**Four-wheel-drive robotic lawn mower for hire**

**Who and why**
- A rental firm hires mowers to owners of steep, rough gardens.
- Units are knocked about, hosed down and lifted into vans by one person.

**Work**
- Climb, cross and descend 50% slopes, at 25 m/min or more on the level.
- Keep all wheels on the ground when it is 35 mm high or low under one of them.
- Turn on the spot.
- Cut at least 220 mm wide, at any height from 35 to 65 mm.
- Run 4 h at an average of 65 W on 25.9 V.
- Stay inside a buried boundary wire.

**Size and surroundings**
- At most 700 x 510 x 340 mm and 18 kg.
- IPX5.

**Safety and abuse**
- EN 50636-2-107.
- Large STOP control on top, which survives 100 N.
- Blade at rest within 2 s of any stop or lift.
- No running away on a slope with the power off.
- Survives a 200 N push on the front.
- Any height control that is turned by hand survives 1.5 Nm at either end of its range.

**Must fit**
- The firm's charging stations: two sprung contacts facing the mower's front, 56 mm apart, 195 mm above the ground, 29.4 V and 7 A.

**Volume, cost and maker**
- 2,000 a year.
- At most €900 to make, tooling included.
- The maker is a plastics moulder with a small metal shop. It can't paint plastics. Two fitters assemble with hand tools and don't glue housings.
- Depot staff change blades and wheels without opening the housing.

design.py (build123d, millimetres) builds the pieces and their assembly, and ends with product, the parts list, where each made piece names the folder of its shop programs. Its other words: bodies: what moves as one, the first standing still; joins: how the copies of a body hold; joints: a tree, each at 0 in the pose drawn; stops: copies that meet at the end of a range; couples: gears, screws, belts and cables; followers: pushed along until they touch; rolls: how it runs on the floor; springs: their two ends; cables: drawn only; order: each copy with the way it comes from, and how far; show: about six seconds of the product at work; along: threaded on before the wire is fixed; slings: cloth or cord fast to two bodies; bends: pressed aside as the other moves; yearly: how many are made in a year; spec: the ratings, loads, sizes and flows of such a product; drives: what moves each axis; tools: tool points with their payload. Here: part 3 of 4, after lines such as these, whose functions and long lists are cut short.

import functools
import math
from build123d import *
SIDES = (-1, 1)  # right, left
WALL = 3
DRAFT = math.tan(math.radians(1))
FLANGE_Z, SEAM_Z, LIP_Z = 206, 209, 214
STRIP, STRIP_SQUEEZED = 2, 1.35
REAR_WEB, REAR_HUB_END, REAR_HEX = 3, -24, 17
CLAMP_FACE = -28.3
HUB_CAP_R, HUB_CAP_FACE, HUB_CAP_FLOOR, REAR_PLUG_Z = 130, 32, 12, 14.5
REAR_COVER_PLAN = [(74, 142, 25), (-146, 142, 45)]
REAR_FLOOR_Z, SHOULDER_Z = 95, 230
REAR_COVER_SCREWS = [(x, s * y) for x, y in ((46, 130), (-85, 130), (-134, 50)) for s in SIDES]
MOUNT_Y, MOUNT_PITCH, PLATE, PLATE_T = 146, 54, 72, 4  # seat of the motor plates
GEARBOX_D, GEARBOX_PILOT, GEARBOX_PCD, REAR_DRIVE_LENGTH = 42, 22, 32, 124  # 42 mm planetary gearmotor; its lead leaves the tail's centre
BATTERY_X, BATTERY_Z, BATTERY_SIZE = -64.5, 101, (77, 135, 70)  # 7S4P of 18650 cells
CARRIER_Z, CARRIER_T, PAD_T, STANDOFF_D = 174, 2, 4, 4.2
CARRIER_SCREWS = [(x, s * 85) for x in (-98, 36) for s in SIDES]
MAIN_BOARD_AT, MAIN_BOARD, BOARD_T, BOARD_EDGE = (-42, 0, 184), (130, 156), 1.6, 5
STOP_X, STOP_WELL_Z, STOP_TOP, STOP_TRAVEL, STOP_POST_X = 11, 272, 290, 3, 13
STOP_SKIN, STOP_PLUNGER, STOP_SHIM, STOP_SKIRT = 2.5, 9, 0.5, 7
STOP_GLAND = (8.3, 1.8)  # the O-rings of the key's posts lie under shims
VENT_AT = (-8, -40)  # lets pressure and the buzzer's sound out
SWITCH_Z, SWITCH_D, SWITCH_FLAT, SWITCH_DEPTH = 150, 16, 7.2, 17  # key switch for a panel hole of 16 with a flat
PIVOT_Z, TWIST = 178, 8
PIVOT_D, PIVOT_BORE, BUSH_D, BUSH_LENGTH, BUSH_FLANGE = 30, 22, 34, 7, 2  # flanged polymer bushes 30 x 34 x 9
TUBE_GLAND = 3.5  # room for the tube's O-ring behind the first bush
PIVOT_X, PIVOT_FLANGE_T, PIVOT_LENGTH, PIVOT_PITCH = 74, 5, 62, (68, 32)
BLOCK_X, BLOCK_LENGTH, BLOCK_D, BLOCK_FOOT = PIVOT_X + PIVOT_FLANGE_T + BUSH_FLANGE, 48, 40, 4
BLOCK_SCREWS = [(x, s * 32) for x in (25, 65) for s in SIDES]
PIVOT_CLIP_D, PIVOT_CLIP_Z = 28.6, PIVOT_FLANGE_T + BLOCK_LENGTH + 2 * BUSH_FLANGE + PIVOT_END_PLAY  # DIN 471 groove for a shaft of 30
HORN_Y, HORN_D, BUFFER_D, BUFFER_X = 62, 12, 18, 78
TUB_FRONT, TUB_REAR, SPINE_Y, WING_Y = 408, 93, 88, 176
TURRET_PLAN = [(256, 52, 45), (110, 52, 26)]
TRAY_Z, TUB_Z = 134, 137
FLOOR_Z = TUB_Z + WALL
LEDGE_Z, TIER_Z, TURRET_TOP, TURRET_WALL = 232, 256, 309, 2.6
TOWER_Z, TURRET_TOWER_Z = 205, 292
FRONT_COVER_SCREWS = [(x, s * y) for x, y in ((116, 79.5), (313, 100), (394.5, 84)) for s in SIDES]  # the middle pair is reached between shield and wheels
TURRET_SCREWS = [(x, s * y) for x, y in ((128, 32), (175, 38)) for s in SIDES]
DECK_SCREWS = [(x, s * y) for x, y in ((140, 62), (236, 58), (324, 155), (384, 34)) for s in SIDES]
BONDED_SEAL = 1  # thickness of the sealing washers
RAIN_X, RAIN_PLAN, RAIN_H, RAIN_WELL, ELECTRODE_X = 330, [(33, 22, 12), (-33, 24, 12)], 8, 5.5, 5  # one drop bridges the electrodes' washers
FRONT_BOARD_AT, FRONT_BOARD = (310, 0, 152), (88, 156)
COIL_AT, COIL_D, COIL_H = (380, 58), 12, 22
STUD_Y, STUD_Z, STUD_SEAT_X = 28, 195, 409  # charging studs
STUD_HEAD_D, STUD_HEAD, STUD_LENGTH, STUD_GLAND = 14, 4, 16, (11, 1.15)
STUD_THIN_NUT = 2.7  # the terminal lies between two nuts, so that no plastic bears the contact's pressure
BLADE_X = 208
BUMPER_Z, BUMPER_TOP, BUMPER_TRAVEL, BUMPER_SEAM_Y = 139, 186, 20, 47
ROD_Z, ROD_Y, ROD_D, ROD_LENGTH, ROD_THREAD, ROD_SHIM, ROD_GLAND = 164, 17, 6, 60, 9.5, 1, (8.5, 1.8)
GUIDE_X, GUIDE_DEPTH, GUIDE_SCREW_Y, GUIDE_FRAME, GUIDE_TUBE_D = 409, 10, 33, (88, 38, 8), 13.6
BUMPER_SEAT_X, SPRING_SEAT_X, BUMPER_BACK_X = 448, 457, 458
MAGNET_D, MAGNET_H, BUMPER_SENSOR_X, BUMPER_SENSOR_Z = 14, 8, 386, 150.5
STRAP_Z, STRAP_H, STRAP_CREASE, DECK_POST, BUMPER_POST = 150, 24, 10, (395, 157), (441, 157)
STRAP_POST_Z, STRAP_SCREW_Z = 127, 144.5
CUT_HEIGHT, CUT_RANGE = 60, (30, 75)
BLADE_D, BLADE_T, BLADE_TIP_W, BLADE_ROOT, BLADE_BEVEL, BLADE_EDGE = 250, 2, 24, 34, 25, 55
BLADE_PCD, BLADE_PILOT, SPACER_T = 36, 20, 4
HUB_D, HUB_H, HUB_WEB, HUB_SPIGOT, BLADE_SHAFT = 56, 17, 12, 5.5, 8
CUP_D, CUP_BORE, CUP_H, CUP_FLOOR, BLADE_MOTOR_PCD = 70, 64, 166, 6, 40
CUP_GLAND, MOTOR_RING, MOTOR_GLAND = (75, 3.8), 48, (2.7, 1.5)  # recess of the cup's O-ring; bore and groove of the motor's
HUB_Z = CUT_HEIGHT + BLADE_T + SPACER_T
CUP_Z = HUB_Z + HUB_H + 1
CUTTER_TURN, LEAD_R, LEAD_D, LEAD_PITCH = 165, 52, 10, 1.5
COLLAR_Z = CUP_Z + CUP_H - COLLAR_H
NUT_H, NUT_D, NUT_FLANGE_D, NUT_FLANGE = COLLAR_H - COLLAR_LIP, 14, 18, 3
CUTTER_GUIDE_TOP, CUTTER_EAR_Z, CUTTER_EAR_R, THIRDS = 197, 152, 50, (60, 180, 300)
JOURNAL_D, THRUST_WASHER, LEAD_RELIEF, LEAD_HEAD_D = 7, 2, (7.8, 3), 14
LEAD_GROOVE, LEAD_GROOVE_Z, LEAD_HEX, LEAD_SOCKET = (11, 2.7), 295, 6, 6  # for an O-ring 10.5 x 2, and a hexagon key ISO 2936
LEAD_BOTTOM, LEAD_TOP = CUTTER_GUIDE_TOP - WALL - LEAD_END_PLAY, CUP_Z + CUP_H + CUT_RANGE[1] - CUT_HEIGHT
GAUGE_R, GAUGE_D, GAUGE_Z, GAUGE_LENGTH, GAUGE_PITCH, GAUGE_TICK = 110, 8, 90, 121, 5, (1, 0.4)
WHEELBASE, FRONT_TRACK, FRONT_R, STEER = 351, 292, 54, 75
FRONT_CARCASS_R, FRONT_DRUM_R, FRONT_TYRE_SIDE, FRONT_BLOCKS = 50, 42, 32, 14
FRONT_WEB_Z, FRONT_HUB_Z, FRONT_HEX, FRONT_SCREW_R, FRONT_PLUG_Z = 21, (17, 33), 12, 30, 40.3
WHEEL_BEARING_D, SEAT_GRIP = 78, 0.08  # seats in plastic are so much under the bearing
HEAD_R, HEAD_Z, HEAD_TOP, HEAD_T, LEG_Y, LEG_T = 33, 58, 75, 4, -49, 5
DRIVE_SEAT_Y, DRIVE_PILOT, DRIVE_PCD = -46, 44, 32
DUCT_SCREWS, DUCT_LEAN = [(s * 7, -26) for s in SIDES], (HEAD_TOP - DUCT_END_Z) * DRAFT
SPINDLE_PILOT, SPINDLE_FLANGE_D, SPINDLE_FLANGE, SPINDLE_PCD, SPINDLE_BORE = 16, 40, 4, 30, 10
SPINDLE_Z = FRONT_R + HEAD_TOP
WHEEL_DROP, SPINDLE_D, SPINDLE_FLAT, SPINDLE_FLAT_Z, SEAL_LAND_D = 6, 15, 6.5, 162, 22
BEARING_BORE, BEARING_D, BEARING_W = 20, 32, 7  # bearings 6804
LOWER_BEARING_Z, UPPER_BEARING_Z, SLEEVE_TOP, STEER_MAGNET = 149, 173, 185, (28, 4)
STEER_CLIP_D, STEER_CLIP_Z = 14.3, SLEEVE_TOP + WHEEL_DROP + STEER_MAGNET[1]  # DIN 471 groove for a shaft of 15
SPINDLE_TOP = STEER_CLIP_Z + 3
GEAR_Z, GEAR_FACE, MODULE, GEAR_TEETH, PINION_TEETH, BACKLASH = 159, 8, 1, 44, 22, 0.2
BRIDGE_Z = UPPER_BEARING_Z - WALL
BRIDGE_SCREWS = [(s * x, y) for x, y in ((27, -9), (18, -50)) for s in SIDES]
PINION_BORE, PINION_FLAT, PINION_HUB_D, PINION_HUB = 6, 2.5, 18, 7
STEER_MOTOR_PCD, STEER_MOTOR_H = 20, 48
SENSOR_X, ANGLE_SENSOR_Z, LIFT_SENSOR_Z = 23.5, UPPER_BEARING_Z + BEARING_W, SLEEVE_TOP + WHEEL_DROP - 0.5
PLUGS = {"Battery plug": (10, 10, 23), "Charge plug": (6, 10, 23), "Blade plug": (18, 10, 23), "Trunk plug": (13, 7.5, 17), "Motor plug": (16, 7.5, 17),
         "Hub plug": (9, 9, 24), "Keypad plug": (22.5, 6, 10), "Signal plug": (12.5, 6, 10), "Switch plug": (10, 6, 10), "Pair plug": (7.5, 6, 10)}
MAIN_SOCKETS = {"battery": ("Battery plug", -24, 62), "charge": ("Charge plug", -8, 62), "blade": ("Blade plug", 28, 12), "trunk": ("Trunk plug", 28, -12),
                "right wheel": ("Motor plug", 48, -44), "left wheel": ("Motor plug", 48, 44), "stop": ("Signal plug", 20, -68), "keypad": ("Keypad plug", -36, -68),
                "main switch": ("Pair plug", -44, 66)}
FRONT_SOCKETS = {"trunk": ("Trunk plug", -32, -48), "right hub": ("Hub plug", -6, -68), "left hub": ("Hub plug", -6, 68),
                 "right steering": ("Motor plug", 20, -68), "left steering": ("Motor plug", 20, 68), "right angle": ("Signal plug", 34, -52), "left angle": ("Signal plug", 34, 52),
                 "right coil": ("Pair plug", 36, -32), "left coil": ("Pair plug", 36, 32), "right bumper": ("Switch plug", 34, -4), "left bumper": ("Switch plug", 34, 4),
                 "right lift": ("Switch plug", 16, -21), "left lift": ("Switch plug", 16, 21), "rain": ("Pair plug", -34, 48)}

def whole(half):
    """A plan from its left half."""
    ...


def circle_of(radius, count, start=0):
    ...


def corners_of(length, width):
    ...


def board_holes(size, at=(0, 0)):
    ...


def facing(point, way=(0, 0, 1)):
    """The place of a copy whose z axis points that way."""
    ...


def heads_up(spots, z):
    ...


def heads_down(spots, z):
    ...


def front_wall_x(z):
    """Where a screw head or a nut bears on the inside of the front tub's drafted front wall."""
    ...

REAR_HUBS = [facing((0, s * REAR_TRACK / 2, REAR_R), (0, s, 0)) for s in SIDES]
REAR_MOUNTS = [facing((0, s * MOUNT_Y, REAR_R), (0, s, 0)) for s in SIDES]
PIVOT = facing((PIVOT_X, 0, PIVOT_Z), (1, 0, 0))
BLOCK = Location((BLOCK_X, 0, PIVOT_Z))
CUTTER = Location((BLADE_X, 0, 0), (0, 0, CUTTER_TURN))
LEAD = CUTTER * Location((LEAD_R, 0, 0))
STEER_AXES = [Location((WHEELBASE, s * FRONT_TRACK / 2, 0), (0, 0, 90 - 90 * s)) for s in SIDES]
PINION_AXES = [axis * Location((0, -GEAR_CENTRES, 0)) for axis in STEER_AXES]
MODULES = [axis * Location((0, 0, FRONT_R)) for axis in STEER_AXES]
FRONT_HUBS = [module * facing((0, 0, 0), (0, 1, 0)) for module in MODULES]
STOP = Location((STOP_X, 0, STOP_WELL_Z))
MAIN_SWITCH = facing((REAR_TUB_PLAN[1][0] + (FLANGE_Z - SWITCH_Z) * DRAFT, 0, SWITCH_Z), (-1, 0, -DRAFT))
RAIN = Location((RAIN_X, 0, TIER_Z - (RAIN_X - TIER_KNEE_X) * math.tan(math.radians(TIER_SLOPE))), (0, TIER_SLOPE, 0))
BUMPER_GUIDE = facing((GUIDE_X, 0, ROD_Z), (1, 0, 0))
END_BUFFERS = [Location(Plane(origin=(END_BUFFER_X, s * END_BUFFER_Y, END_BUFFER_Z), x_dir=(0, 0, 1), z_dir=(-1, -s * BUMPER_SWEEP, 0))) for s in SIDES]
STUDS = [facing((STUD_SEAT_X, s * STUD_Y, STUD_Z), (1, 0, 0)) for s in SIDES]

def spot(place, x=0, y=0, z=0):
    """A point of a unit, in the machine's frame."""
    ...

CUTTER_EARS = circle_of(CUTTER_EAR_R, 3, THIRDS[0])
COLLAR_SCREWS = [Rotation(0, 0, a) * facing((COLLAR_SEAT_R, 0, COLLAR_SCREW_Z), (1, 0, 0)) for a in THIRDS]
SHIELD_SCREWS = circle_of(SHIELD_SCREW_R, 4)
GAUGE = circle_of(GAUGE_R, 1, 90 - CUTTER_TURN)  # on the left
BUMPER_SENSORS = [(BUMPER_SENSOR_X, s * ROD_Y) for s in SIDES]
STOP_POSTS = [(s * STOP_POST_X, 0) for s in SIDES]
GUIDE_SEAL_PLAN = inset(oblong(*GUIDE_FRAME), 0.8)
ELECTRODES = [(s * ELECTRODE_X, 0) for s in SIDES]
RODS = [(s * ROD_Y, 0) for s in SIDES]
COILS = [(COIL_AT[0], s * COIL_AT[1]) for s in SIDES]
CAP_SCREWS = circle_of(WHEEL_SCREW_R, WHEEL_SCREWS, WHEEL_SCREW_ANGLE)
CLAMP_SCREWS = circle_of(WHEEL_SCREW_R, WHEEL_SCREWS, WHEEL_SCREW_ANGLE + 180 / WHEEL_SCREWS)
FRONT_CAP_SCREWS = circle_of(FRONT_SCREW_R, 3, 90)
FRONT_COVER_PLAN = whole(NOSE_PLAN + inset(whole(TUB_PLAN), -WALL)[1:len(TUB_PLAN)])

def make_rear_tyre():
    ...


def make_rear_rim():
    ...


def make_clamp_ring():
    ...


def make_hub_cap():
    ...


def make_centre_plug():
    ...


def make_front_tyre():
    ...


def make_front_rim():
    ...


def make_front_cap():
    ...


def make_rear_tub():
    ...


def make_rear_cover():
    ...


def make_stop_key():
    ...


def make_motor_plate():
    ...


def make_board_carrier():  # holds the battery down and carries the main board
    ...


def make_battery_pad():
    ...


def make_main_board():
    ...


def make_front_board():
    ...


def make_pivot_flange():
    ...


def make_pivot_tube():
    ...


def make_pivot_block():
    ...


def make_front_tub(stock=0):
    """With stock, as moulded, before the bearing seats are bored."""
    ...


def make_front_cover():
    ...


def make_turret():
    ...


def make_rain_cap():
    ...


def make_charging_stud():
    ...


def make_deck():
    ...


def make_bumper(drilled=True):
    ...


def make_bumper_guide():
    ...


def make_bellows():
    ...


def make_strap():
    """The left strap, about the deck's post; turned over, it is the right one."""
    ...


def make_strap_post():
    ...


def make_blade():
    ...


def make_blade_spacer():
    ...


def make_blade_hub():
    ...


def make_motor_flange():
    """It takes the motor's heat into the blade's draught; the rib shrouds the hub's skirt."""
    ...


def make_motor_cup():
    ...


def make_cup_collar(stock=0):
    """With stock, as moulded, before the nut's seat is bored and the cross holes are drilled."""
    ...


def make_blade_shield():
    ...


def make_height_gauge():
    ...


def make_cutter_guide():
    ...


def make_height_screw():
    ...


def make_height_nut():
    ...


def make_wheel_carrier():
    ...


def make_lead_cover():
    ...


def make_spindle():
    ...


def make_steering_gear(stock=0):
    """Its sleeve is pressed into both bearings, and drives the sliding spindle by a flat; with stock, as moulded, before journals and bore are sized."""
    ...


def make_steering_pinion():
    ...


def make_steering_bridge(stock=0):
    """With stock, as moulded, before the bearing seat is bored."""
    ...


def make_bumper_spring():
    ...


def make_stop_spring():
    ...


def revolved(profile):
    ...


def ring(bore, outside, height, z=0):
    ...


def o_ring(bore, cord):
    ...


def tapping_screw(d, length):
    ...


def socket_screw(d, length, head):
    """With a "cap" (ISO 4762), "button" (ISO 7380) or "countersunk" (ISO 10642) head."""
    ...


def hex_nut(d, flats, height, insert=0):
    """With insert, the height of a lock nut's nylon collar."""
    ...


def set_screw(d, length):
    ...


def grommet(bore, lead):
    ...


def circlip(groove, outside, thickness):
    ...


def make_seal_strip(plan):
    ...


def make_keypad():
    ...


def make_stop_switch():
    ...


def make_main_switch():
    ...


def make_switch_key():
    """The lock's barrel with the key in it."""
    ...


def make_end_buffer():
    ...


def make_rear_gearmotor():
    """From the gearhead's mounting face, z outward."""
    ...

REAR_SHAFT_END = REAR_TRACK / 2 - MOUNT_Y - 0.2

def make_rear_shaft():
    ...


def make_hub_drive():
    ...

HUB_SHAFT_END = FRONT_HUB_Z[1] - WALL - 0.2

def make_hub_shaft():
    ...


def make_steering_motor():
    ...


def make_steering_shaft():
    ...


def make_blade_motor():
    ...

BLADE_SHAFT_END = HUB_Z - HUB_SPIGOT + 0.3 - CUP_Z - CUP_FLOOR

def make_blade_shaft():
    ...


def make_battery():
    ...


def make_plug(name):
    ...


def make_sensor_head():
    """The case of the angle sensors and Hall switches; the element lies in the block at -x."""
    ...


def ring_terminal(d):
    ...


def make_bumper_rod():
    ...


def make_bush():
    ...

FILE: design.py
def socket_place(board_at, socket):
    return Location((board_at[0] + socket[1], board_at[1] + socket[2], board_at[2] + BOARD_T))


SOCKETS = [(MAIN_BOARD_AT, s) for s in MAIN_SOCKETS.values()] + [(FRONT_BOARD_AT, s) for s in FRONT_SOCKETS.values()]


def plugs(name):
    plug = make_plug(name)
    return [socket_place(*s) * plug for s in SOCKETS if s[1][0] == name]


def fit(piece, places, *inner, z=0):
    """Copies of a piece in each unit, at each of the inner places."""
    return [unit * place * Location((0, 0, z)) * piece for unit in places for place in (inner or [Location()])]


if __name__ == "__main__":
    BLADE_MOTOR = CUTTER * Location((0, 0, CUP_Z + CUP_FLOOR))
    BRIDGES = [axis * Location((0, 0, BRIDGE_Z)) for axis in STEER_AXES]
    STUD_NUTS = [facing((front_wall_x(STUD_Z), s * STUD_Y, STUD_Z), (-1, 0, 0)) * Rotation(0, 0, 90 * s) for s in SIDES]
    STRAP_POSTS = [(BUMPER_POST[0], s * BUMPER_POST[1]) for s in SIDES]
    BUMPER_SEAT = BUMPER_SEAT_X - GUIDE_X
    BUMPER_SWITCHES = [Location((x, y, BUMPER_SENSOR_Z), (0, 0, 180)) for x, y in BUMPER_SENSORS]
    ANGLE_SENSORS = [axis * Location((SENSOR_X, 0, ANGLE_SENSOR_Z)) for axis in STEER_AXES]
    LIFT_SWITCHES = [axis * Location((-SENSOR_X, 0, LIFT_SENSOR_Z), (0, 0, 180)) for axis in STEER_AXES]
    assembly = Compound(children=[
        Location() * make_rear_tub(),  # Rear tub-1
        Location((0, 0, SEAM_Z)) * make_seal_strip(whole(REAR_COVER_PLAN)),  # Rear seal-1
        Location() * make_rear_cover(),  # Rear cover-1
        *fit(ring(4.5, 7, BONDED_SEAL), heads_down(REAR_COVER_SCREWS, FLANGE_Z) + heads_down(FRONT_COVER_SCREWS, TOWER_Z - WALL)),  # Cover screw seal
        *fit(tapping_screw(3.9, 16), heads_down(REAR_COVER_SCREWS, FLANGE_Z - BONDED_SEAL)),  # Rear cover screw
        *fit(ring(0, 19, 0.3), heads_up([VENT_AT], REAR_FLOOR_Z + WALL)),  # Vent membrane
        Location() * make_keypad(),  # Keypad-1
        STOP * make_stop_key(),  # Stop key-1
        STOP * make_stop_switch(),  # Stop switch-1
        STOP * revolved([(0, -1.5), (4, -1.5), (4, STOP_PLUNGER), (0, STOP_PLUNGER)]),  # Stop plunger-1
        *fit(o_ring(12, 1), [STOP], z=0.75 / 2),  # Switch O-ring
        *fit(hex_nut(12, 14, 2.5), [STOP], z=-WALL - 2.5),  # Switch nut
        *fit(o_ring(5.5, 1.5), [STOP], *heads_up(STOP_POSTS, -STOP_GLAND[1] / 2)),  # Stop O-ring
        *fit(ring(6.5, 10, STOP_SHIM), [STOP], *heads_up(STOP_POSTS, 0)),  # Stop shim
        *fit(make_stop_spring(), [STOP], *heads_up(STOP_POSTS, STOP_SHIM)),  # Stop spring
        *fit(ring(3.2, 9, 0.8), [STOP], *heads_down(STOP_POSTS, -WALL)),  # Stop washer
        *fit(tapping_screw(2.9, 9.5), [STOP], *heads_down(STOP_POSTS, -WALL - 0.8)),  # Stop screw
        *fit(make_rear_gearmotor(), REAR_MOUNTS),  # Rear gearmotor
        *fit(make_rear_shaft(), REAR_MOUNTS),  # Rear shaft
        *fit(o_ring(GEARBOX_D, 2), REAR_MOUNTS, z=-1.2),  # Gearmotor O-ring
        *fit(make_motor_plate(), REAR_MOUNTS),  # Motor plate
        *fit(socket_screw(4, 12, "cap"), REAR_MOUNTS, *heads_up(circle_of(GEARBOX_PCD / 2, 4), PLATE_T)),  # Gearmotor screw
        *fit(tapping_screw(4.8, 19), REAR_MOUNTS, *heads_up(corners_of(MOUNT_PITCH, MOUNT_PITCH), PLATE_T)),  # Plate screw
        MAIN_SWITCH * make_main_switch(),  # Main switch-1
        MAIN_SWITCH * make_switch_key(),  # Main switch key-1
        *fit(o_ring(SWITCH_D, 1.5), [MAIN_SWITCH], z=1.15 / 2),  # Main switch O-ring
        *fit(hex_nut(SWITCH_D, 19, 3), [MAIN_SWITCH], z=-WALL - 3),  # Main switch nut
        Location((BATTERY_X, 0, BATTERY_Z)) * make_battery(),  # Battery-1
        Location((BATTERY_X, 0, CARRIER_Z - PAD_T)) * make_battery_pad(),  # Battery pad-1
        Location((0, 0, CARRIER_Z)) * make_board_carrier(),  # Board carrier-1
        *fit(tapping_screw(3.9, 13), heads_up(CARRIER_SCREWS, CARRIER_Z + CARRIER_T)),  # Carrier screw
        *fit(ring(3, STANDOFF_D, 10), heads_up(board_holes(MAIN_BOARD, MAIN_BOARD_AT), CARRIER_Z)),  # Standoff
        Location(MAIN_BOARD_AT) * make_main_board(),  # Main board-1
        *fit(socket_screw(3, 8, "button"), heads_up(board_holes(MAIN_BOARD, MAIN_BOARD_AT), MAIN_BOARD_AT[2] + BOARD_T)),  # Main board screw
        *fit(make_rear_rim(), REAR_HUBS),  # Rear rim
        *fit(make_rear_tyre(), REAR_HUBS),  # Rear tyre
        *fit(make_hub_cap(), REAR_HUBS),  # Hub cap
        *fit(make_clamp_ring(), REAR_HUBS, z=CLAMP_FACE),  # Clamp ring
        *fit(tapping_screw(3.9, 16), REAR_HUBS, *heads_down(CAP_SCREWS, 0)),  # Hub cap screw
        *fit(tapping_screw(3.9, 16), REAR_HUBS, *heads_down(CLAMP_SCREWS, CLAMP_FACE - WALL)),  # Clamp ring screw
        *fit(ring(6.4, 18, 1.6), REAR_HUBS, z=REAR_WEB),  # Rear axle washer
        *fit(socket_screw(6, 16, "button"), REAR_HUBS, z=REAR_WEB + 1.6),  # Rear axle screw

        *fit(make_centre_plug(), [hub * Location((0, 0, z)) for hubs, z in ((REAR_HUBS, REAR_PLUG_Z), (FRONT_HUBS, FRONT_PLUG_Z)) for hub in hubs]),  # Centre plug
        PIVOT * make_pivot_flange(),  # Pivot flange-1
        PIVOT * make_pivot_tube(),  # Pivot tube-1
        *fit(o_ring(35, 2), [PIVOT], z=-0.75),  # Flange O-ring
        *fit(tapping_screw(4.8, 16), [PIVOT], *heads_up(corners_of(*PIVOT_PITCH), PIVOT_FLANGE_T)),  # Flange screw
        *fit(ring(HORN_D - 0.5, BUFFER_D, 12), [facing((BUFFER_X, s * HORN_Y, PIVOT_Z), (1, 0, 0)) for s in SIDES]),  # Twist buffer
        *fit(circlip(PIVOT_CLIP_D, 37, 1.5), [PIVOT], z=PIVOT_CLIP_Z),  # Pivot circlip
        BLOCK * make_pivot_block(),  # Pivot block-1
        *fit(make_bush(), [BLOCK], facing((0, 0, 0), (-1, 0, 0)), facing((BLOCK_LENGTH, 0, 0), (1, 0, 0))),  # Pivot bush
        *fit(o_ring(BLOCK_D - 1, 4), [PIVOT], z=TUB_REAR - PIVOT_X - 2),  # Pivot O-ring
        *fit(o_ring(PIVOT_D - 0.5, 2.5), [PIVOT], z=BLOCK_X - PIVOT_X + BUSH_LENGTH + TUBE_GLAND / 2),  # Tube O-ring
        *fit(tapping_screw(4.8, 19), [BLOCK], *heads_up(BLOCK_SCREWS, BLOCK_FOOT / 2)),  # Block screw
        Location() * make_front_tub(),  # Front tub-1
        Location() * make_deck(),  # Deck-1
        *fit(tapping_screw(3.9, 13), heads_down(DECK_SCREWS, TRAY_Z)),  # Deck screw
        Location((0, 0, SEAM_Z)) * make_seal_strip(FRONT_COVER_PLAN),  # Front seal-1
        Location() * make_front_cover(),  # Front cover-1
        *fit(tapping_screw(3.9, 16), heads_down(FRONT_COVER_SCREWS, TOWER_Z - WALL - BONDED_SEAL)),  # Front cover screw
        Location((0, 0, TIER_Z)) * make_seal_strip(whole(TURRET_PLAN)),  # Turret seal-1
        Location() * make_turret(),  # Turret-1
        *fit(tapping_screw(3.9, 13), heads_down(TURRET_SCREWS, TURRET_TOWER_Z - WALL)),  # Turret screw
        RAIN * make_rain_cap(),  # Rain cap-1
        *fit(ring(3.6, 7.5, BONDED_SEAL), [RAIN], *heads_up(ELECTRODES, 0), *heads_up(ELECTRODES, RAIN_WELL)),  # Electrode seal
        *fit(socket_screw(3, 16, "button"), [RAIN], *heads_up(ELECTRODES, RAIN_WELL + BONDED_SEAL)),  # Rain electrode
        *fit(ring_terminal(3), [RAIN], *heads_down(ELECTRODES, -WALL)),  # Electrode terminal
        *fit(hex_nut(3, 5.5, 2.4, 1.6), [RAIN], *heads_down(ELECTRODES, -WALL - 0.8)),  # Electrode nut
        *fit(o_ring(8, 1.5), STUDS, z=-STUD_GLAND[1] / 2),  # Stud O-ring
        *fit(make_charging_stud(), STUDS),  # Charging stud
        *fit(hex_nut(5, 8, STUD_THIN_NUT), STUD_NUTS),  # Stud thin nut
        *fit(ring_terminal(5), STUD_NUTS, z=STUD_THIN_NUT),  # Ring terminal
        *fit(hex_nut(5, 8, 4.7, 1.5), STUD_NUTS, z=STUD_THIN_NUT + 0.8),  # Stud nut
        *fit(revolved([(0, 0), (COIL_D / 2, 0), (COIL_D / 2, COIL_H), (0, COIL_H)]), heads_up(COILS, FLOOR_Z)),  # Boundary coil
        Location(FRONT_BOARD_AT) * make_front_board(),  # Front board-1
        *fit(tapping_screw(2.9, 9.5), heads_up(board_holes(FRONT_BOARD, FRONT_BOARD_AT), FRONT_BOARD_AT[2] + BOARD_T)),  # Front board screw
        *plugs("Battery plug"),  # Battery plug
        *plugs("Charge plug"),  # Charge plug
        *plugs("Blade plug"),  # Blade plug
        *plugs("Trunk plug"),  # Trunk plug
        *plugs("Motor plug"),  # Motor plug
        *plugs("Hub plug"),  # Hub plug
        *plugs("Keypad plug"),  # Keypad plug
        *plugs("Signal plug"),  # Signal plug
        *plugs("Switch plug"),  # Switch plug
        *plugs("Pair plug"),  # Pair plug
        *fit(make_seal_strip(GUIDE_SEAL_PLAN), [BUMPER_GUIDE], z=-STRIP_SQUEEZED),  # Guide seal
        BUMPER_GUIDE * make_bumper_guide(),  # Bumper guide-1
        *fit(tapping_screw(2.9, 9.5), [facing((front_wall_x(ROD_Z), s * GUIDE_SCREW_Y, ROD_Z), (-1, 0, 0)) for s in SIDES]),  # Bumper guide screw
        *fit(make_sensor_head(), BUMPER_SWITCHES),  # Bumper sensor
        *fit(o_ring(ROD_D, 1.5), [BUMPER_GUIDE], *heads_up(RODS, GUIDE_DEPTH - ROD_GLAND[1] / 2)),  # Rod O-ring
        *fit(ring(6.5, 16, ROD_SHIM), [BUMPER_GUIDE], *heads_up(RODS, GUIDE_DEPTH)),  # Rod shim
        Location() * make_bumper(),  # Bumper-1
        *fit(ring(5, 6, ROD_THREAD, -ROD_THREAD), [BUMPER_GUIDE], *heads_down(RODS, BUMPER_SEAT)),  # Bumper insert
        *fit(make_end_buffer(), END_BUFFERS),  # End buffer
        *fit(ring(ROD_D + 0.06, MAGNET_D, MAGNET_H), [BUMPER_GUIDE], *heads_up(RODS, BUMPER_SEAT - ROD_LENGTH)),  # Bumper magnet
        *fit(make_bumper_rod(), [BUMPER_GUIDE], *heads_down(RODS, BUMPER_SEAT - ROD_LENGTH)),  # Bumper rod
        *fit(make_bumper_spring(), [BUMPER_GUIDE], *heads_up(RODS, GUIDE_DEPTH + ROD_SHIM)),  # Bumper spring
        *fit(make_bellows(), [BUMPER_GUIDE], z=GUIDE_DEPTH),  # Bellows
        *fit(make_strap(), [Location((DECK_POST[0], s * DECK_POST[1], STRAP_Z + STRAP_H / 2), (90 - 90 * s, 0, 0)) for s in SIDES]),  # Strap
        *fit(make_strap_post(), heads_up(STRAP_POSTS, STRAP_POST_Z)),  # Strap post
        *fit(tapping_screw(3.9, 38), heads_down(STRAP_POSTS, STRAP_SCREW_Z)),  # Strap screw
        *fit(make_cutter_guide(), [CUTTER], z=FLOOR_Z),  # Cutter guide
        *fit(o_ring(CUP_D - 0.5, 3), [CUTTER], z=FLOOR_Z + CUP_GLAND[1] / 2),  # Cup O-ring
        *fit(tapping_screw(3.9, 13), [CUTTER], *heads_up(CUTTER_EARS, CUTTER_EAR_Z + WALL)),  # Cutter guide screw
        *fit(make_height_screw(), [LEAD], z=LEAD_BOTTOM),  # Height screw
        *fit(o_ring(10.5, 2), [LEAD], z=LEAD_GROOVE_Z + LEAD_GROOVE[1] / 2),  # Height O-ring
        *fit(ring(JOURNAL_D + 0.2, 16, THRUST_WASHER), [LEAD], z=CUTTER_GUIDE_TOP),  # Thrust washer
        *fit(ring(4.3, 12, 1), [LEAD], *heads_down([(0, 0)], LEAD_BOTTOM)),  # Height washer
        *fit(socket_screw(4, 8, "button"), [LEAD], *heads_down([(0, 0)], LEAD_BOTTOM - 1)),  # Height stop screw
        *fit(make_height_nut(), [LEAD], z=COLLAR_Z),  # Height nut
        *fit(make_cup_collar(), [CUTTER], z=COLLAR_Z),  # Cup collar
        *fit(socket_screw(4, 8, "button"), [CUTTER * Location((0, 0, COLLAR_Z))], *COLLAR_SCREWS),  # Collar screw
        *fit(make_motor_cup(), [CUTTER], z=CUP_Z),  # Motor cup
        *fit(make_motor_flange(), [CUTTER], z=CUP_Z),  # Motor flange
        *fit(make_blade_shield(), [CUTTER], z=CUP_Z),  # Blade shield
        *fit(tapping_screw(3.9, 16), [CUTTER], *heads_down(SHIELD_SCREWS, CUP_Z)),  # Shield screw
        *fit(make_height_gauge(), [CUTTER], *heads_up(GAUGE, GAUGE_Z)),  # Height gauge
        *fit(socket_screw(4, 10, "button"), [CUTTER], *heads_down(GAUGE, GAUGE_Z - WALL)),  # Gauge screw
        *fit(o_ring(MOTOR_RING, 2), [BLADE_MOTOR], z=-0.75),  # Motor O-ring
        BLADE_MOTOR * make_blade_motor(),  # Blade motor-1
        BLADE_MOTOR * make_blade_shaft(),  # Blade shaft-1
        *fit(socket_screw(4, 12, "button"), [CUTTER], *heads_down(circle_of(BLADE_MOTOR_PCD / 2, 4, 45), CUP_Z)),  # Blade motor screw
        *fit(make_blade_hub(), [CUTTER], z=HUB_Z),  # Blade hub
        *fit(ring(4.3, 12, 1), [CUTTER], *heads_down([(0, 0)], HUB_Z - HUB_SPIGOT)),  # Blade hub washer
        *fit(socket_screw(4, 10, "button"), [CUTTER], *heads_down([(0, 0)], HUB_Z - HUB_SPIGOT - 1)),  # Blade hub screw
        *fit(make_blade_spacer(), [CUTTER], z=CUT_HEIGHT + BLADE_T),  # Blade spacer
        *fit(make_blade(), [CUTTER], z=CUT_HEIGHT),  # Blade
        *fit(socket_screw(5, 16, "button"), [CUTTER], *heads_down(circle_of(BLADE_PCD / 2, 4, 45), CUT_HEIGHT)),  # Blade screw
        *fit(revolved([(10.95, 0), (16, 0), (16, 5), (14.5, 5), (14.5, 1.5), (12.5, 1.5), (12.5, 4.5), (10.95, 4.5)]), STEER_AXES, z=TUB_Z),  # Spindle seal
        *fit(ring(24.4, BEARING_D, BEARING_W), STEER_AXES, z=LOWER_BEARING_Z),  # Lower bearing
        *fit(ring(BEARING_BORE, 24, BEARING_W), STEER_AXES, z=LOWER_BEARING_Z),  # Lower bearing inner ring
        *fit(ring(24.4, BEARING_D, BEARING_W), STEER_AXES, z=UPPER_BEARING_Z),  # Upper bearing
        *fit(ring(BEARING_BORE, 24, BEARING_W), STEER_AXES, z=UPPER_BEARING_Z),  # Upper bearing inner ring
        *fit(make_spindle(), STEER_AXES, z=SPINDLE_Z),  # Spindle
        *fit(grommet(SPINDLE_BORE, 4.5), STEER_AXES, z=SPINDLE_TOP),  # Spindle grommet
        *fit(make_steering_gear(), STEER_AXES, z=GEAR_Z),  # Steering gear
        *fit(revolved([(9.98, 0), (11.8, 0), (11.8, 0.6), (14, 0.6), (14, 4), (9.98, 4)]), STEER_AXES, z=ANGLE_SENSOR_Z),  # Angle magnet
        *fit(ring(SPINDLE_D, *STEER_MAGNET), STEER_AXES, z=SLEEVE_TOP + WHEEL_DROP),  # Lift magnet
        *fit(circlip(STEER_CLIP_D, 19.5, 1), STEER_AXES, z=STEER_CLIP_Z),  # Spindle circlip
        *fit(make_steering_bridge(), BRIDGES),  # Steering bridge
        *fit(tapping_screw(3.9, 16), BRIDGES, *heads_up(BRIDGE_SCREWS, WALL)),  # Bridge screw
        *fit(make_sensor_head(), ANGLE_SENSORS),  # Angle sensor
        *fit(make_sensor_head(), LIFT_SWITCHES),  # Lift sensor
        *fit(tapping_screw(2.9, 9.5), ANGLE_SENSORS + LIFT_SWITCHES + BUMPER_SWITCHES, z=2),  # Sensor screw
        *fit(make_steering_motor(), PINION_AXES, z=UPPER_BEARING_Z),  # Steering motor
        *fit(make_steering_shaft(), PINION_AXES, z=UPPER_BEARING_Z),  # Steering shaft
        *fit(socket_screw(3, 8, "button"), PINION_AXES, *heads_down(circle_of(STEER_MOTOR_PCD / 2, 4, 45), BRIDGE_Z)),  # Steering motor screw
        *fit(make_steering_pinion(), PINION_AXES, z=GEAR_Z),  # Steering pinion
        *fit(set_screw(4, 6), PINION_AXES, facing((PINION_FLAT + 6, 0, GEAR_Z - PINION_HUB / 2), (1, 0, 0))),  # Pinion screw
        *fit(make_wheel_carrier(), MODULES),  # Wheel carrier
        *fit(socket_screw(4, 8, "button"), MODULES, *heads_down(circle_of(SPINDLE_PCD / 2, 4, 45), HEAD_TOP - HEAD_T)),  # Spindle screw
        *fit(make_lead_cover(), MODULES),  # Lead cover
        *fit(tapping_screw(2.9, 13), MODULES, *heads_up(DUCT_SCREWS, HEAD_TOP)),  # Lead cover screw
        *fit(make_hub_drive(), FRONT_HUBS),  # Hub drive
        *fit(make_hub_shaft(), FRONT_HUBS),  # Hub shaft
        *fit(socket_screw(4, 12, "countersunk"), FRONT_HUBS, *heads_down(circle_of(DRIVE_PCD / 2, 4, 45), DRIVE_SEAT_Y - 4)),  # Hub drive screw
        *fit(ring(60, 65, 10), FRONT_HUBS, z=-FRONT_TYRE_SIDE),  # Wheel bearing inner ring
        *fit(ring(65.4, WHEEL_BEARING_D, 10), FRONT_HUBS, z=-FRONT_TYRE_SIDE),  # Wheel bearing
        *fit(make_front_rim(), FRONT_HUBS),  # Front rim
        *fit(make_front_tyre(), FRONT_HUBS),  # Front tyre
        *fit(make_front_cap(), FRONT_HUBS),  # Front cap
        *fit(tapping_screw(2.9, 13), FRONT_HUBS, *heads_down(FRONT_CAP_SCREWS, FRONT_WEB_Z)),  # Front cap screw
        *fit(ring(5.3, 15, 1.2), FRONT_HUBS, z=FRONT_HUB_Z[1]),  # Front axle washer
        *fit(socket_screw(5, 12, "button"), FRONT_HUBS, z=FRONT_HUB_Z[1] + 1.2),  # Front axle screw
    ])


# ---------------------------------------------------------------- the product

GLOSS, MATT, RUBBER = "#0b0c0f plastic", "#23262c plastic", "black rubber"
STAINLESS = "stainless steel"


def made(names, material, finish, **more):
    return {name: {"folder": name.lower().replace(" ", "_"), "material": material, "finish": finish, **more} for name in names}


def bought(names, what, finish=None, **more):
    return {name: {"bought": what, **({"finish": finish} if finish else {}), **more} for name in names}


def bearing(name, size, grams):
    return {ring: {"bought": f"sealed ball bearing {size}", "finish": "steel", "grams": round(grams * share, 1)} for ring, share in ((name, 0.65), (f"{name} inner ring", 0.35))}


def thread(male, d, spots, z0, z1):
    return [{"male": male, "d": d, "pitch": {3: 0.5, 4: 0.7, 5: 0.8, 6: 1, 8: 1, 10: LEAD_PITCH, 12: 0.75, 16: 1}[d], "from": [x, y, z0], "to": [x, y, z1]} for x, y in spots]


def each(name, count=2):
    return [f"{name}-{k + 1}" for k in range(count)]


def of_side(k, *names):
    """The copies in the right (0) or left (1) unit; a name with a count stands for so many."""
    counted = [name if isinstance(name, tuple) else (name, 1) for name in names]
    return [f"{name}-{k * count + i + 1}" for name, count in counted for i in range(count)]


def put(copies, way=None, travel=30, **more):
    return {"put": [copies] if isinstance(copies, str) else copies, **({"from": list(way), "travel": travel} if way else {}), **more}


def group(name, *steps):
    return {"group": name, "steps": list(steps)}


def plug_copies(board_at):
    names = [s[0] for _, s in SOCKETS]
    return [f"{name}-{names[:k + 1].count(name)}" for k, name in enumerate(names) if SOCKETS[k][0] == board_at]


def cable(d, *corners, finish=RUBBER):
    """A cable along straight runs between corners (body, x, y, z), with bends of 3.2 diameters."""
    points, through = [Vector(c[1:]) for c in corners], []
    ways = [(b - a).normalized() for a, b in zip(points, points[1:])]
    stops = [(corners[0][0], points[0], ways[0])]
    for corner, point, before, after in zip(corners[1:], points[1:], ways, ways[1:]):
        half = math.radians(before.get_angle(after)) / 2
        reach = 3.2 * d * math.tan(half)
        middle = point + (after - before).normalized() * 3.2 * d * (1 / math.cos(half) - 1) if half > 0.01 else point
        stops += [(corner[0], point - before * reach, before), (corner[0], middle, (before + after).normalized()), (corner[0], point + after * reach, after)]
    for body, point, way in stops + [(corners[-1][0], points[-1], ways[-1])]:
        if not through or (point - Vector(through[-1][1])).length > 1:
            through.append([body, [round(v, 2) for v in point], [round(v, 3) for v in way]])
    return {"d": d, "finish": finish, "through": through}


def from_socket(body, socket, rise_to, shift=0):
    """A cable's first run: up from its plug."""
    board_at, (name, x, y) = (MAIN_BOARD_AT, MAIN_SOCKETS[socket]) if body == "rear" else (FRONT_BOARD_AT, FRONT_SOCKETS[socket])
    x, y = board_at[0] + x + shift, board_at[1] + y
    return [(body, x, y, board_at[2] + BOARD_T + PLUGS[name][2]), (body, x, y, rise_to)]


def sensor_lead(socket, top):
    """From its socket, past the steering motor, down onto a sensor's top."""
    x, y, z = top[0] + math.copysign(4, top[0] - WHEELBASE), top[1], top[2] + 9
    return cable(2.5, *from_socket("front", socket, z), ("front", x, y * 0.68, z), ("front", x, y * 0.86, z), ("front", *top[:2], z), ("front", *top))


UP, DOWN, FORE, AFT = (0, 0, 1), (0, 0, -1), (1, 0, 0), (-1, 0, 0)
HANDS = list(enumerate(zip(("right", "left"), SIDES)))
REAR_DRIVE = "brushless gear motor 42 mm, 24 V 40 W, three stages 150:1, Hall sensors, sealed hexagon shaft on ball and needle bearings"
HUB_DRIVE = "brushless hub gear motor 52 mm, 24 V 20 W, 36:1, Hall sensors, sealed"
STEERING_DRIVE = "brushless gear motor 28 mm, 24 V 5 W, 139:1, Hall sensors"
BLADE_DRIVE = "brushless motor 57 mm, 24 V 130 W, 3000 rpm, Hall sensors, thermal switch in their supply, two sealed ball bearings"
STOP_SWITCH = "push switch 12 mm, IP67, two normally closed contacts, 30 V 1 A, opens at 1.5 of its stroke of 3.5"
KEY_SWITCH = "key switch 16 mm, IP67, off and on at 90 degrees with detents, 30 V 2 A, key free when off, two blade terminals"
MAIN_PLUGS, FRONT_PLUGS = plug_copies(MAIN_BOARD_AT), plug_copies(FRONT_BOARD_AT)
ANGLE_SCREWS, LIFT_SCREWS, SWITCH_SCREWS = (of_side(k, ("Sensor screw", 2)) for k in range(3))
REAR_SCREW_SEALS, FRONT_SCREW_SEALS = (of_side(k, ("Cover screw seal", 6)) for k in (0, 1))
HEIGHT_RANGE = [z - CUT_HEIGHT for z in CUT_RANGE]

pieces = {
    **made(["Rear cover", "Front tub", "Front cover", "Turret", "Rain cap"], "ASA", GLOSS),
    **made(["Rear tub", "Deck"], "ASA", MATT),
    **made(["Hub cap", "Front cap"], "ASA", "#15171c plastic"),
    **made(["Stop key"], "ASA", "#d8202c plastic"),
    **made(["Centre plug"], "PP", "#15171c plastic"),
    **made(["Bumper", "Blade shield", "Lead cover"], "PP", MATT),
    **made(["Strap post"], "PA6-GF30", MATT),
    **made(["Rear rim", "Clamp ring", "Front rim", "Pivot block", "Cup collar", "Steering bridge"], "PA6-GF30", "black plastic"),
    **made(["Bumper guide", "Cutter guide"], "acetal (POM)", "black plastic"),
    **made(["Steering gear"], "acetal (POM)", "white plastic"),
    **made(["Steering pinion"], "brass C360", "brass", threads=[{"male": False, "d": 4, "pitch": 0.7, "from": [PINION_HUB_D / 2, 0, -PINION_HUB / 2], "to": [PINION_BORE / 2, 0, -PINION_HUB / 2]}]),
    **made(["Rear tyre", "Front tyre", "Bellows", "Strap"], "rubber EPDM", RUBBER),
    **made(["Battery pad"], "foam", "dark grey foam"),
    **made(["Motor plate", "Pivot flange", "Pivot tube", "Bumper spring", "Stop spring"], "stainless steel 304", STAINLESS),
    **made(["Spindle"], "stainless steel 303", STAINLESS, threads=thread(False, 4, circle_of(SPINDLE_PCD / 2, 4, 45), 0, SPINDLE_FLANGE)),
    **made(["Charging stud"], "stainless steel 303", STAINLESS, threads=thread(True, 5, [(0, 0)], -2, -STUD_LENGTH)),
    **made(["Height screw"], "stainless steel 303", STAINLESS,
           threads=thread(True, LEAD_D, [(0, 0)], CUTTER_GUIDE_TOP + THRUST_WASHER - LEAD_BOTTOM, LEAD_TOP - LEAD_RELIEF[1] - LEAD_BOTTOM)),
    **made(["Height nut"], "brass C360", "brass", threads=thread(False, LEAD_D, [(0, 0)], -NUT_FLANGE, NUT_H)),
    **made(["Blade hub", "Height gauge"], "aluminium 6061-T6", "aluminium"),  # anodised
    **made(["Motor cup", "Motor flange"], "aluminium 6061-T6", "dark grey anodised aluminium"),  # hard anodised
    **made(["Board carrier", "Blade spacer"], "aluminium 5052-H32", "aluminium"),
    **made(["Wheel carrier"], "aluminium A380", "black paint"),
    **made(["Blade"], "spring steel", "blackened steel"),  # black zinc flake
    **made(["Main board", "Front board"], "FR4", "green plastic"),
    **bought(["Rear gearmotor"], REAR_DRIVE, "steel", grams=800, threads=thread(False, 4, circle_of(GEARBOX_PCD / 2, 4), 0, -10)),
    **bought(["Rear shaft"], REAR_DRIVE, "steel", grams=110, threads=thread(False, 6, [(0, 0)], REAR_SHAFT_END, REAR_SHAFT_END - 16)),
    **bought(["Hub drive"], HUB_DRIVE, "black paint", grams=430, threads=thread(False, 4, circle_of(DRIVE_PCD / 2, 4, 45), DRIVE_SEAT_Y, DRIVE_SEAT_Y + 10)),
    **bought(["Hub shaft"], HUB_DRIVE, "steel", grams=35, threads=thread(False, 5, [(0, 0)], HUB_SHAFT_END, HUB_SHAFT_END - 12)),
    **bought(["Steering motor"], STEERING_DRIVE, "steel", grams=135, threads=thread(False, 3, circle_of(STEER_MOTOR_PCD / 2, 4, 45), 0, 7)),
    **bought(["Steering shaft"], STEERING_DRIVE, "steel", grams=5),
    **bought(["Blade motor"], BLADE_DRIVE, "black paint", grams=1000, threads=thread(False, 4, circle_of(BLADE_MOTOR_PCD / 2, 4, 45), 0, 9)),
    **bought(["Blade shaft"], BLADE_DRIVE, "steel", grams=28, threads=thread(False, 4, [(0, 0)], BLADE_SHAFT_END, BLADE_SHAFT_END + 11)),
    **bought(["Battery"], "lithium-ion battery pack 7S4P 25.9 V 13.8 Ah with protection board, balancer and thermistor", "#2a5db0 plastic", grams=1600),
    **bought(["Keypad"], "membrane keypad, self-adhesive, six keys and four LEDs, with tail", "#33363c plastic", grams=8),
    **bought(["Stop switch"], STOP_SWITCH, "black plastic", grams=5, threads=thread(True, 12, [(0, 0)], 0, -10)),
    **bought(["Switch nut"], "panel nut M12 x 0.75", "nickel", material="brass C360", grams=1.2, threads=thread(False, 12, [(0, 0)], 0, 2.5)),
    **bought(["Stop plunger"], STOP_SWITCH, "black plastic", grams=1),
    **bought(["Main switch"], KEY_SWITCH, "chrome", grams=14, threads=thread(True, SWITCH_D, [(0, 0)], 0, -SWITCH_DEPTH)),
    **bought(["Main switch key"], KEY_SWITCH, "nickel", grams=9),
    **bought(["Main switch nut"], "panel nut M16 x 1", "nickel", material="brass C360", grams=3, threads=thread(False, SWITCH_D, [(0, 0)], 0, 3)),
    **bought(["Boundary coil"], "boundary wire pickup coil 22 mH on ferrite, 12 x 22, with lead", "copper", grams=12),
    **bought(["Bumper sensor", "Lift sensor"], "unipolar Hall switch 5 V, on at 10 mT of a south pole and off at 7, potted in a screw-on case, with lead", "black plastic", grams=2),
    **bought(["Angle sensor"], "off-axis absolute magnetic angle sensor 5 V, with lead", "black plastic", grams=2),
    **bought(["Angle magnet"], "diametral ring magnet 20 x 28 x 4 on a steel hub, bore S7", "nickel", grams=8),
    **bought(["Lift magnet"], "radial ring magnet 15 x 28 x 4, south outward, bonded ferrite of 0.25 T on a steel hub", "dark grey plastic", grams=9),
    **bought(["Bumper magnet"], "radial ring magnet 6 x 14 x 8, south outward, bonded neodymium on a steel hub", "nickel", grams=6),
    **bought(["Battery plug"], "Mini-Fit Jr connector, 4 poles, socket and latching plug, high-current terminals, 13 A a pole", "white plastic", grams=4),
    **bought(["Charge plug"], "Mini-Fit Jr connector, 2 poles, socket and latching plug, 9 A", "white plastic", grams=3),
    **bought(["Blade plug"], "Mini-Fit Jr connector, 8 poles, socket and latching plug, high-current terminals, 13 A", "white plastic", grams=7),
    **bought(["Trunk plug"], "Micro-Fit connector, 6 poles, socket and latching plug, 5 A", "black plastic", grams=3),
    **bought(["Motor plug"], "Micro-Fit connector, 8 poles, socket and latching plug, 5 A", "black plastic", grams=3),
    **bought(["Hub plug"], "round snap-in connector 9 mm, 8 poles, socket and keyed plug, 2 A", "black plastic", grams=3),
    **bought(["Keypad plug"], "JST XH connector, 8 poles, socket and keyed plug", "white plastic", grams=2),
    **bought(["Signal plug"], "JST XH connector, 4 poles, socket and keyed plug", "white plastic", grams=1),
    **bought(["Switch plug"], "JST XH connector, 3 poles, socket and keyed plug", "white plastic", grams=1),
    **bought(["Pair plug"], "JST XH connector, 2 poles, socket and keyed plug", "white plastic", grams=1),
    **bought(["Ring terminal"], "crimp ring terminal M5, 1.5 mm2", "tin", material="copper", grams=1),
    **bought(["Electrode terminal"], "crimp ring terminal M3, 0.5 mm2", "tin", material="copper", grams=0.3),
    **bearing("Lower bearing", "6804-2RS, 20 x 32 x 7", 18), **bearing("Upper bearing", "6804-2RS, 20 x 32 x 7", 18), **bearing("Wheel bearing", "6812-2RS, 60 x 78 x 10", 105),
    **bought(["Pivot bush"], "flanged polymer plain bush 30 x 34 x 9", "#55585c plastic", material="acetal (POM)", grams=5),
    **bought(["Spindle seal"], "radial shaft lip seal 22 x 32 x 5, NBR", RUBBER, material="rubber NBR", grams=4),
    **bought(["Spindle grommet"], "slit cable sealing grommet for a bore of 10 and a lead of 4.5", RUBBER, material="rubber EPDM", grams=0.8),
    **bought(["End buffer"], "push-in rubber buffer 20 x 25, for a hole of 8 in a wall of 3", RUBBER, material="rubber EPDM", grams=8),
    **bought(["Twist buffer"], "rubber buffer sleeve 12 x 18 x 12", RUBBER, material="rubber EPDM", grams=2),
    **bought(["Rear seal", "Front seal"], "soft EPDM sponge sealing strip 2.6 x 2, ASTM D1056 2A1, cut to length and joined", RUBBER, material="foam", grams=4),
    **bought(["Turret seal"], "soft EPDM sponge sealing strip 2.6 x 2, ASTM D1056 2A1, cut to length and joined", RUBBER, material="foam", grams=2),
    **bought(["Guide seal"], "soft EPDM sponge sealing strip 2.6 x 2, ASTM D1056 2A1, cut to length and joined", RUBBER, material="foam", grams=1),
    **bought(["Gearmotor O-ring"], "ORING 42x2"), **bought(["Flange O-ring"], "ORING 35x2"), **bought(["Pivot O-ring"], "ORING 39x4"), **bought(["Tube O-ring"], "ORING 29.5x2.5"),
    **bought(["Cup O-ring"], "ORING 69.5x3"), **bought(["Motor O-ring"], "ORING 48x2"), **bought(["Height O-ring"], "ORING 10.5x2"),
    **bought(["Stop O-ring"], "ORING 5.5x1.5"), **bought(["Rod O-ring"], "ORING 6x1.5"), **bought(["Switch O-ring"], "ORING 12x1"),
    **bought(["Main switch O-ring"], "ORING 16x1.5"), **bought(["Stud O-ring"], "ORING 8x1.5"),
    # The rubber lips of the bonded seals are drawn as part of their steel rings
    **bought(["Cover screw seal"], "bonded sealing washer M4, 4.5 x 7 x 1, stainless with an NBR lip", STAINLESS, grams=0.2),
    **bought(["Electrode seal"], "bonded sealing washer M3, 3.6 x 7.5 x 1, stainless with an NBR lip", STAINLESS, grams=0.2),
    **bought(["Vent membrane"], "self-adhesive acoustic vent membrane 19 mm, IP67", "white plastic", grams=0.1),
    **bought(["Pivot circlip"], "circlip DIN 471 30 x 1.5", STAINLESS, material="stainless spring steel 301", grams=3, flexible=True),
    **bought(["Spindle circlip"], "circlip DIN 471 15 x 1", STAINLESS, material="stainless spring steel 301", grams=1, flexible=True),
    **bought(["Bumper rod"], "shoulder screw ISO 7379 6 x 60, M5, stainless", STAINLESS, grams=17, threads=thread(True, 5, [(0, 0)], -ROD_LENGTH, -ROD_LENGTH - ROD_THREAD)),
    **bought(["Bumper insert"], "INSERT M5x9.5"),
    **bought(["Standoff"], "STANDOFF M3x10"),
    **bought(["Stop screw", "Front board screw", "Bumper guide screw", "Sensor screw"], "TAPPING 2.9x9.5", STAINLESS),
    **bought(["Front cap screw", "Lead cover screw"], "TAPPING 2.9x13", STAINLESS),
    **bought(["Deck screw", "Carrier screw", "Turret screw", "Cutter guide screw"], "TAPPING 3.9x13", STAINLESS),
    **bought(["Rear cover screw", "Front cover screw", "Hub cap screw", "Clamp ring screw", "Bridge screw", "Shield screw"], "TAPPING 3.9x16", STAINLESS),
    **bought(["Strap screw"], "TAPPING 3.9x38", STAINLESS),
    **bought(["Flange screw"], "TAPPING 4.8x16", STAINLESS),
    **bought(["Plate screw", "Block screw"], "TAPPING 4.8x19", STAINLESS),
    # Metric screws that go into tapped holes or inserts, and the rods, are set with thread locker
    **bought(["Pinion screw"], "ISO4026 M4x6", STAINLESS),
    **bought(["Main board screw", "Steering motor screw"], "ISO7380 M3x8", STAINLESS),
    **bought(["Rain electrode"], "ISO7380 M3x16", STAINLESS),
    **bought(["Height stop screw", "Spindle screw", "Collar screw"], "ISO7380 M4x8", STAINLESS),
    **bought(["Gauge screw", "Blade hub screw"], "ISO7380 M4x10", STAINLESS), **bought(["Blade motor screw"], "ISO7380 M4x12", STAINLESS),
    **bought(["Front axle screw"], "ISO7380 M5x12", STAINLESS), **bought(["Blade screw"], "ISO7380 M5x16", STAINLESS), **bought(["Rear axle screw"], "ISO7380 M6x16", STAINLESS),
    **bought(["Gearmotor screw"], "ISO4762 M4x12", STAINLESS), **bought(["Hub drive screw"], "ISO10642 M4x12", STAINLESS),
    **bought(["Electrode nut"], "ISO10511 M3", STAINLESS), **bought(["Stud nut"], "ISO7040 M5", STAINLESS), **bought(["Stud thin nut"], "ISO4035 M5", STAINLESS),
    **bought(["Stop washer"], "washer ISO 7093 M3", STAINLESS, grams=0.3), **bought(["Height washer", "Blade hub washer"], "washer ISO 7093 M4", STAINLESS, grams=0.8),
    **bought(["Stop shim"], "shim washer 6.5 x 10 x 0.5", STAINLESS, grams=0.2), **bought(["Rod shim"], "shim washer 6.5 x 16 x 1", STAINLESS, grams=1.3),
    **bought(["Thrust washer"], "bronze thrust washer 7.2 x 16 x 2", "brass", material="phosphor bronze", grams=2.8),
    **bought(["Front axle washer"], "washer ISO 7093 M5", STAINLESS, grams=1.5), **bought(["Rear axle washer"], "washer ISO 7093 M6", STAINLESS, grams=2.8),
}

bodies = {
    "rear": ["Rear tub-1"],
    "stop key": ["Stop key-1", *each("Stop washer"), *each("Stop screw")],
    "stop plunger": ["Stop plunger-1"],
    "switch key": ["Main switch key-1"],
    "front": ["Front tub-1", "Deck-1", *each("Deck screw", 8), "Pivot block-1", *each("Pivot bush"), "Pivot O-ring-1", "Tube O-ring-1", *each("Block screw", 4), "Front seal-1", "Front cover-1",
              *each("Front cover screw", 6), *FRONT_SCREW_SEALS, *each("Electrode seal", 4), "Guide seal-1", "Turret seal-1", "Turret-1", *each("Turret screw", 4), "Rain cap-1", "Front board-1", *each("Front board screw", 4), *FRONT_PLUGS,
              "Bumper guide-1", "Bellows-1", "Cutter guide-1", "Cup O-ring-1", *each("Cutter guide screw", 3), "Thrust washer-1", *each("Sensor screw", 6),
              *[copy for k in (0, 1) for copy in of_side(k, "Rain electrode", "Electrode terminal", "Electrode nut", "Stud O-ring", "Charging stud", "Stud thin nut", "Ring terminal",
                                                         "Stud nut", "Boundary coil", "Bumper guide screw", "Bumper spring", "Strap", "Spindle seal", "Lower bearing", "Upper bearing",
                                                         "Steering bridge", ("Bridge screw", 4), "Angle sensor", "Lift sensor", "Steering motor", ("Steering motor screw", 4),
                                                         "Bumper sensor", "Rod O-ring", "Rod shim")]],
    "bumper": ["Bumper-1", *each("Bumper magnet"), *each("End buffer"), *each("Bumper insert"), *each("Bumper rod"), *each("Strap post"), *each("Strap screw")],
    "height screw": ["Height screw-1", "Height O-ring-1", "Height washer-1", "Height stop screw-1"],
    "cutter": ["Motor cup-1", "Motor flange-1", "Cup collar-1", *each("Collar screw", 3), "Height nut-1", "Motor O-ring-1", "Blade motor-1", *each("Blade motor screw", 4),
               "Blade shield-1", *each("Shield screw", 4), "Height gauge-1", "Gauge screw-1"],
    "blade": ["Blade shaft-1", "Blade hub-1", "Blade hub washer-1", "Blade hub screw-1", "Blade spacer-1", "Blade-1", *each("Blade screw", 4)],
}
joints = [
    {"name": "twist", "type": "hinge", "on": "rear", "moves": "front", "at": [BLOCK_X, 0, PIVOT_Z], "axis": FORE, "range": [-TWIST, TWIST], "holds_by": "load", "lifted": True},
    {"name": "stop", "type": "slide", "on": "rear", "moves": "stop key", "at": [STOP_X, 0, STOP_WELL_Z], "axis": DOWN, "range": [0, STOP_TRAVEL]},
    {"name": "stop switch", "type": "slide", "on": "rear", "moves": "stop plunger", "at": [STOP_X, 0, STOP_WELL_Z], "axis": DOWN, "range": [0, STOP_TRAVEL]},
    {"name": "main switch", "type": "hinge", "on": "rear", "moves": "switch key", "at": spot(MAIN_SWITCH), "axis": [1, 0, DRAFT], "range": [-90, 0],
     "holds_by": ["Main switch-1", "Main switch key-1"]},
    # Struck at one end, the bumper swings 4 degrees about the other end's strap until the near buffer takes the blow
    {"name": "bumper", "type": "slide", "on": "front", "moves": "bumper", "at": [GUIDE_X, 0, ROD_Z], "axis": AFT, "range": [0, BUMPER_TRAVEL]},
    # Set with the mower switched off, by a hexagon key in the turret's top, and read on the gauge
    {"name": "height setting", "type": "hinge", "on": "front", "moves": "height screw", "at": spot(LEAD, z=CUTTER_GUIDE_TOP), "axis": DOWN, "range": [z * 360 / LEAD_PITCH for z in HEIGHT_RANGE]},
    {"name": "cut height", "type": "slide", "on": "front", "moves": "cutter", "at": [BLADE_X, 0, CUTTER_GUIDE_TOP], "axis": UP, "range": HEIGHT_RANGE},
    {"name": "blade", "type": "hinge", "on": "cutter", "moves": "blade", "at": [BLADE_X, 0, CUP_Z], "axis": DOWN},
]
couples = [{"follows": "cut height", "drive": "height setting", "ratio": LEAD_PITCH / 360, "between": ["Height nut-1", "Height screw-1"]}]
drives = [{"joint": "blade", "by": ["Blade motor-1", "Blade shaft-1"], "rated": 0.4, "peak": 0.8, "speed": 18000}]
joins = [
    ["Keypad-1", "Rear cover-1", "glue"], ["Vent membrane-1", "Rear tub-1", "glue"], ["Battery pad-1", "Board carrier-1", "glue"],  # all self-adhesive
    ["Pivot tube-1", "Pivot flange-1", "weld"],  # TIG, all round on the rear face
    ["Motor cup-1", "Motor flange-1", "weld"],  # TIG, a fillet of 2 all round outside
    ["Pivot circlip-1", "Pivot tube-1", "snap"], ["Height nut-1", "Cup collar-1", "press"],
    ["Bellows-1", "Bumper guide-1", "press"],  # only a dust boot; the cuffs are stretched over the collars of guide and bumper
    *[[copy, "Bumper-1", "press"] for copy in each("Bumper insert")],  # knurled and set hot
    *[[copy, "Board carrier-1", "press"] for copy in each("Standoff", 4)],  # they clinch themselves into the sheet
    # Only the sockets are soldered; each lead's plug latches into its socket, and the two are drawn as one
    *[[copy, "Main board-1", "solder"] for copy in MAIN_PLUGS], *[[copy, "Front board-1", "solder"] for copy in FRONT_PLUGS],
]
for k, (hand, s) in HANDS:
    pair = lambda a, b, how: [*of_side(k, a), b if b[-1].isdigit() else of_side(k, b)[0], how]
    axle = [WHEELBASE, s * FRONT_TRACK / 2, FRONT_R]
    bodies |= {
        f"{hand} rear wheel": [*of_side(k, "Rear shaft", "Rear rim", "Rear tyre", "Hub cap", "Clamp ring", ("Hub cap screw", 8), ("Clamp ring screw", 8), "Rear axle washer", "Rear axle screw"), f"Centre plug-{k + 1}"],
        f"{hand} sleeve": of_side(k, "Steering gear", "Lower bearing inner ring", "Upper bearing inner ring", "Angle magnet"),
        f"{hand} carrier": of_side(k, "Wheel carrier", "Spindle", ("Spindle screw", 4), "Lift magnet", "Spindle circlip", "Spindle grommet", "Lead cover", ("Lead cover screw", 2),
                                   "Hub drive", ("Hub drive screw", 4), "Wheel bearing inner ring"),
        f"{hand} pinion": of_side(k, "Steering shaft", "Steering pinion", "Pinion screw"),
        f"{hand} front wheel": [*of_side(k, "Hub shaft", "Wheel bearing", "Front rim", "Front tyre", "Front cap", ("Front cap screw", 3), "Front axle washer", "Front axle screw"), f"Centre plug-{k + 3}"],
    }
    joints += [
        {"name": f"{hand} rear wheel", "type": "hinge", "on": "rear", "moves": f"{hand} rear wheel", "at": spot(REAR_HUBS[k]), "axis": [0, 1, 0]},
        {"name": f"{hand} steering", "type": "hinge", "on": "front", "moves": f"{hand} sleeve", "at": spot(STEER_AXES[k], z=GEAR_Z), "axis": UP, "range": [-STEER, STEER]},
        # The ground holds the wheel up; it drops when the mower is lifted, and its magnet leaves the lift sensor
        {"name": f"{hand} drop", "type": "slide", "on": f"{hand} sleeve", "moves": f"{hand} carrier", "at": spot(STEER_AXES[k], z=GEAR_Z), "axis": DOWN, "range": [0, WHEEL_DROP],
         "holds_by": "load", "lifted": True},
        {"name": f"{hand} pinion", "type": "hinge", "on": "front", "moves": f"{hand} pinion", "at": spot(PINION_AXES[k], z=GEAR_Z), "axis": UP},
        {"name": f"{hand} front wheel", "type": "hinge", "on": f"{hand} carrier", "moves": f"{hand} front wheel", "at": axle, "axis": [0, 1, 0]},
    ]
    couples.append({"follows": f"{hand} pinion", "drive": f"{hand} steering", "ratio": -GEAR_TEETH / PINION_TEETH, "between": of_side(k, "Steering pinion", "Steering gear")})
    drives += [
        {"joint": f"{hand} rear wheel", "by": of_side(k, "Rear gearmotor", "Rear shaft"), "rated": 7, "peak": 12, "speed": 204},
        {"joint": f"{hand} steering", "by": of_side(k, "Steering motor", "Steering shaft"), "rated": 1.5, "peak": 2.5, "speed": 90},
        {"joint": f"{hand} front wheel", "by": of_side(k, "Hub drive", "Hub shaft"), "rated": 1.3, "peak": 2.6, "speed": 570},
    ]
    joins += [
        # These four are rubber, and are stretched on
        pair("Rear tyre", "Rear rim", "press"), pair("Front tyre", "Front rim", "press"), pair("Twist buffer", "Rear tub-1", "press"), pair("Strap", "Deck-1", "press"),
        pair("Pivot bush", "Pivot block-1", "press"), pair("Boundary coil", "Front tub-1", "glue"),
        pair("Spindle seal", "Front tub-1", "press"), pair("Lower bearing", "Front tub-1", "press"), pair("Upper bearing", "Steering bridge", "press"),
        pair("Lower bearing inner ring", "Steering gear", "press"), pair("Upper bearing inner ring", "Steering gear", "press"), pair("Angle magnet", "Steering gear", "press"),
        pair("Lift magnet", "Spindle", "glue"), pair("Bumper magnet", "Bumper rod", "glue"), pair("End buffer", "Bumper-1", "snap"),
        pair("Spindle circlip", "Spindle", "snap"), pair("Spindle grommet", "Spindle", "press"),
        pair("Wheel bearing inner ring", "Hub drive", "press"), pair("Wheel bearing", "Front rim", "press"),
        [f"Centre plug-{k + 1}", f"Hub cap-{k + 1}", "snap"], [f"Centre plug-{k + 3}", f"Front cap-{k + 1}", "snap"],
    ]


def rear_drive_steps(k, hand, s):
    out = (0, s, 0)
    return [group(f"{hand} rear drive", put(of_side(k, "Rear gearmotor", "Rear shaft")), put(of_side(k, "Motor plate"), out, 60), put(of_side(k, ("Gearmotor screw", 4)), out)),
            put(of_side(k, "Gearmotor O-ring"), out), put(f"@{hand} rear drive", out, 140), put(of_side(k, ("Plate screw", 4)), out)]


def rear_wheel_steps(k, hand, s):
    out, back = (0, s, 0), (0, -s, 0)
    return [group(f"{hand} rear wheel", put(of_side(k, "Rear rim")), put(of_side(k, "Rear tyre"), out, 70), put(of_side(k, "Hub cap"), out, 40), put(of_side(k, ("Hub cap screw", 8)), back, 50),
                  put(of_side(k, "Clamp ring"), back), put(of_side(k, ("Clamp ring screw", 8)), back)),
            put(f"@{hand} rear wheel", out, 50), put(of_side(k, "Rear axle washer"), out), put(of_side(k, "Rear axle screw"), out, 40), put(f"Centre plug-{k + 1}", out)]
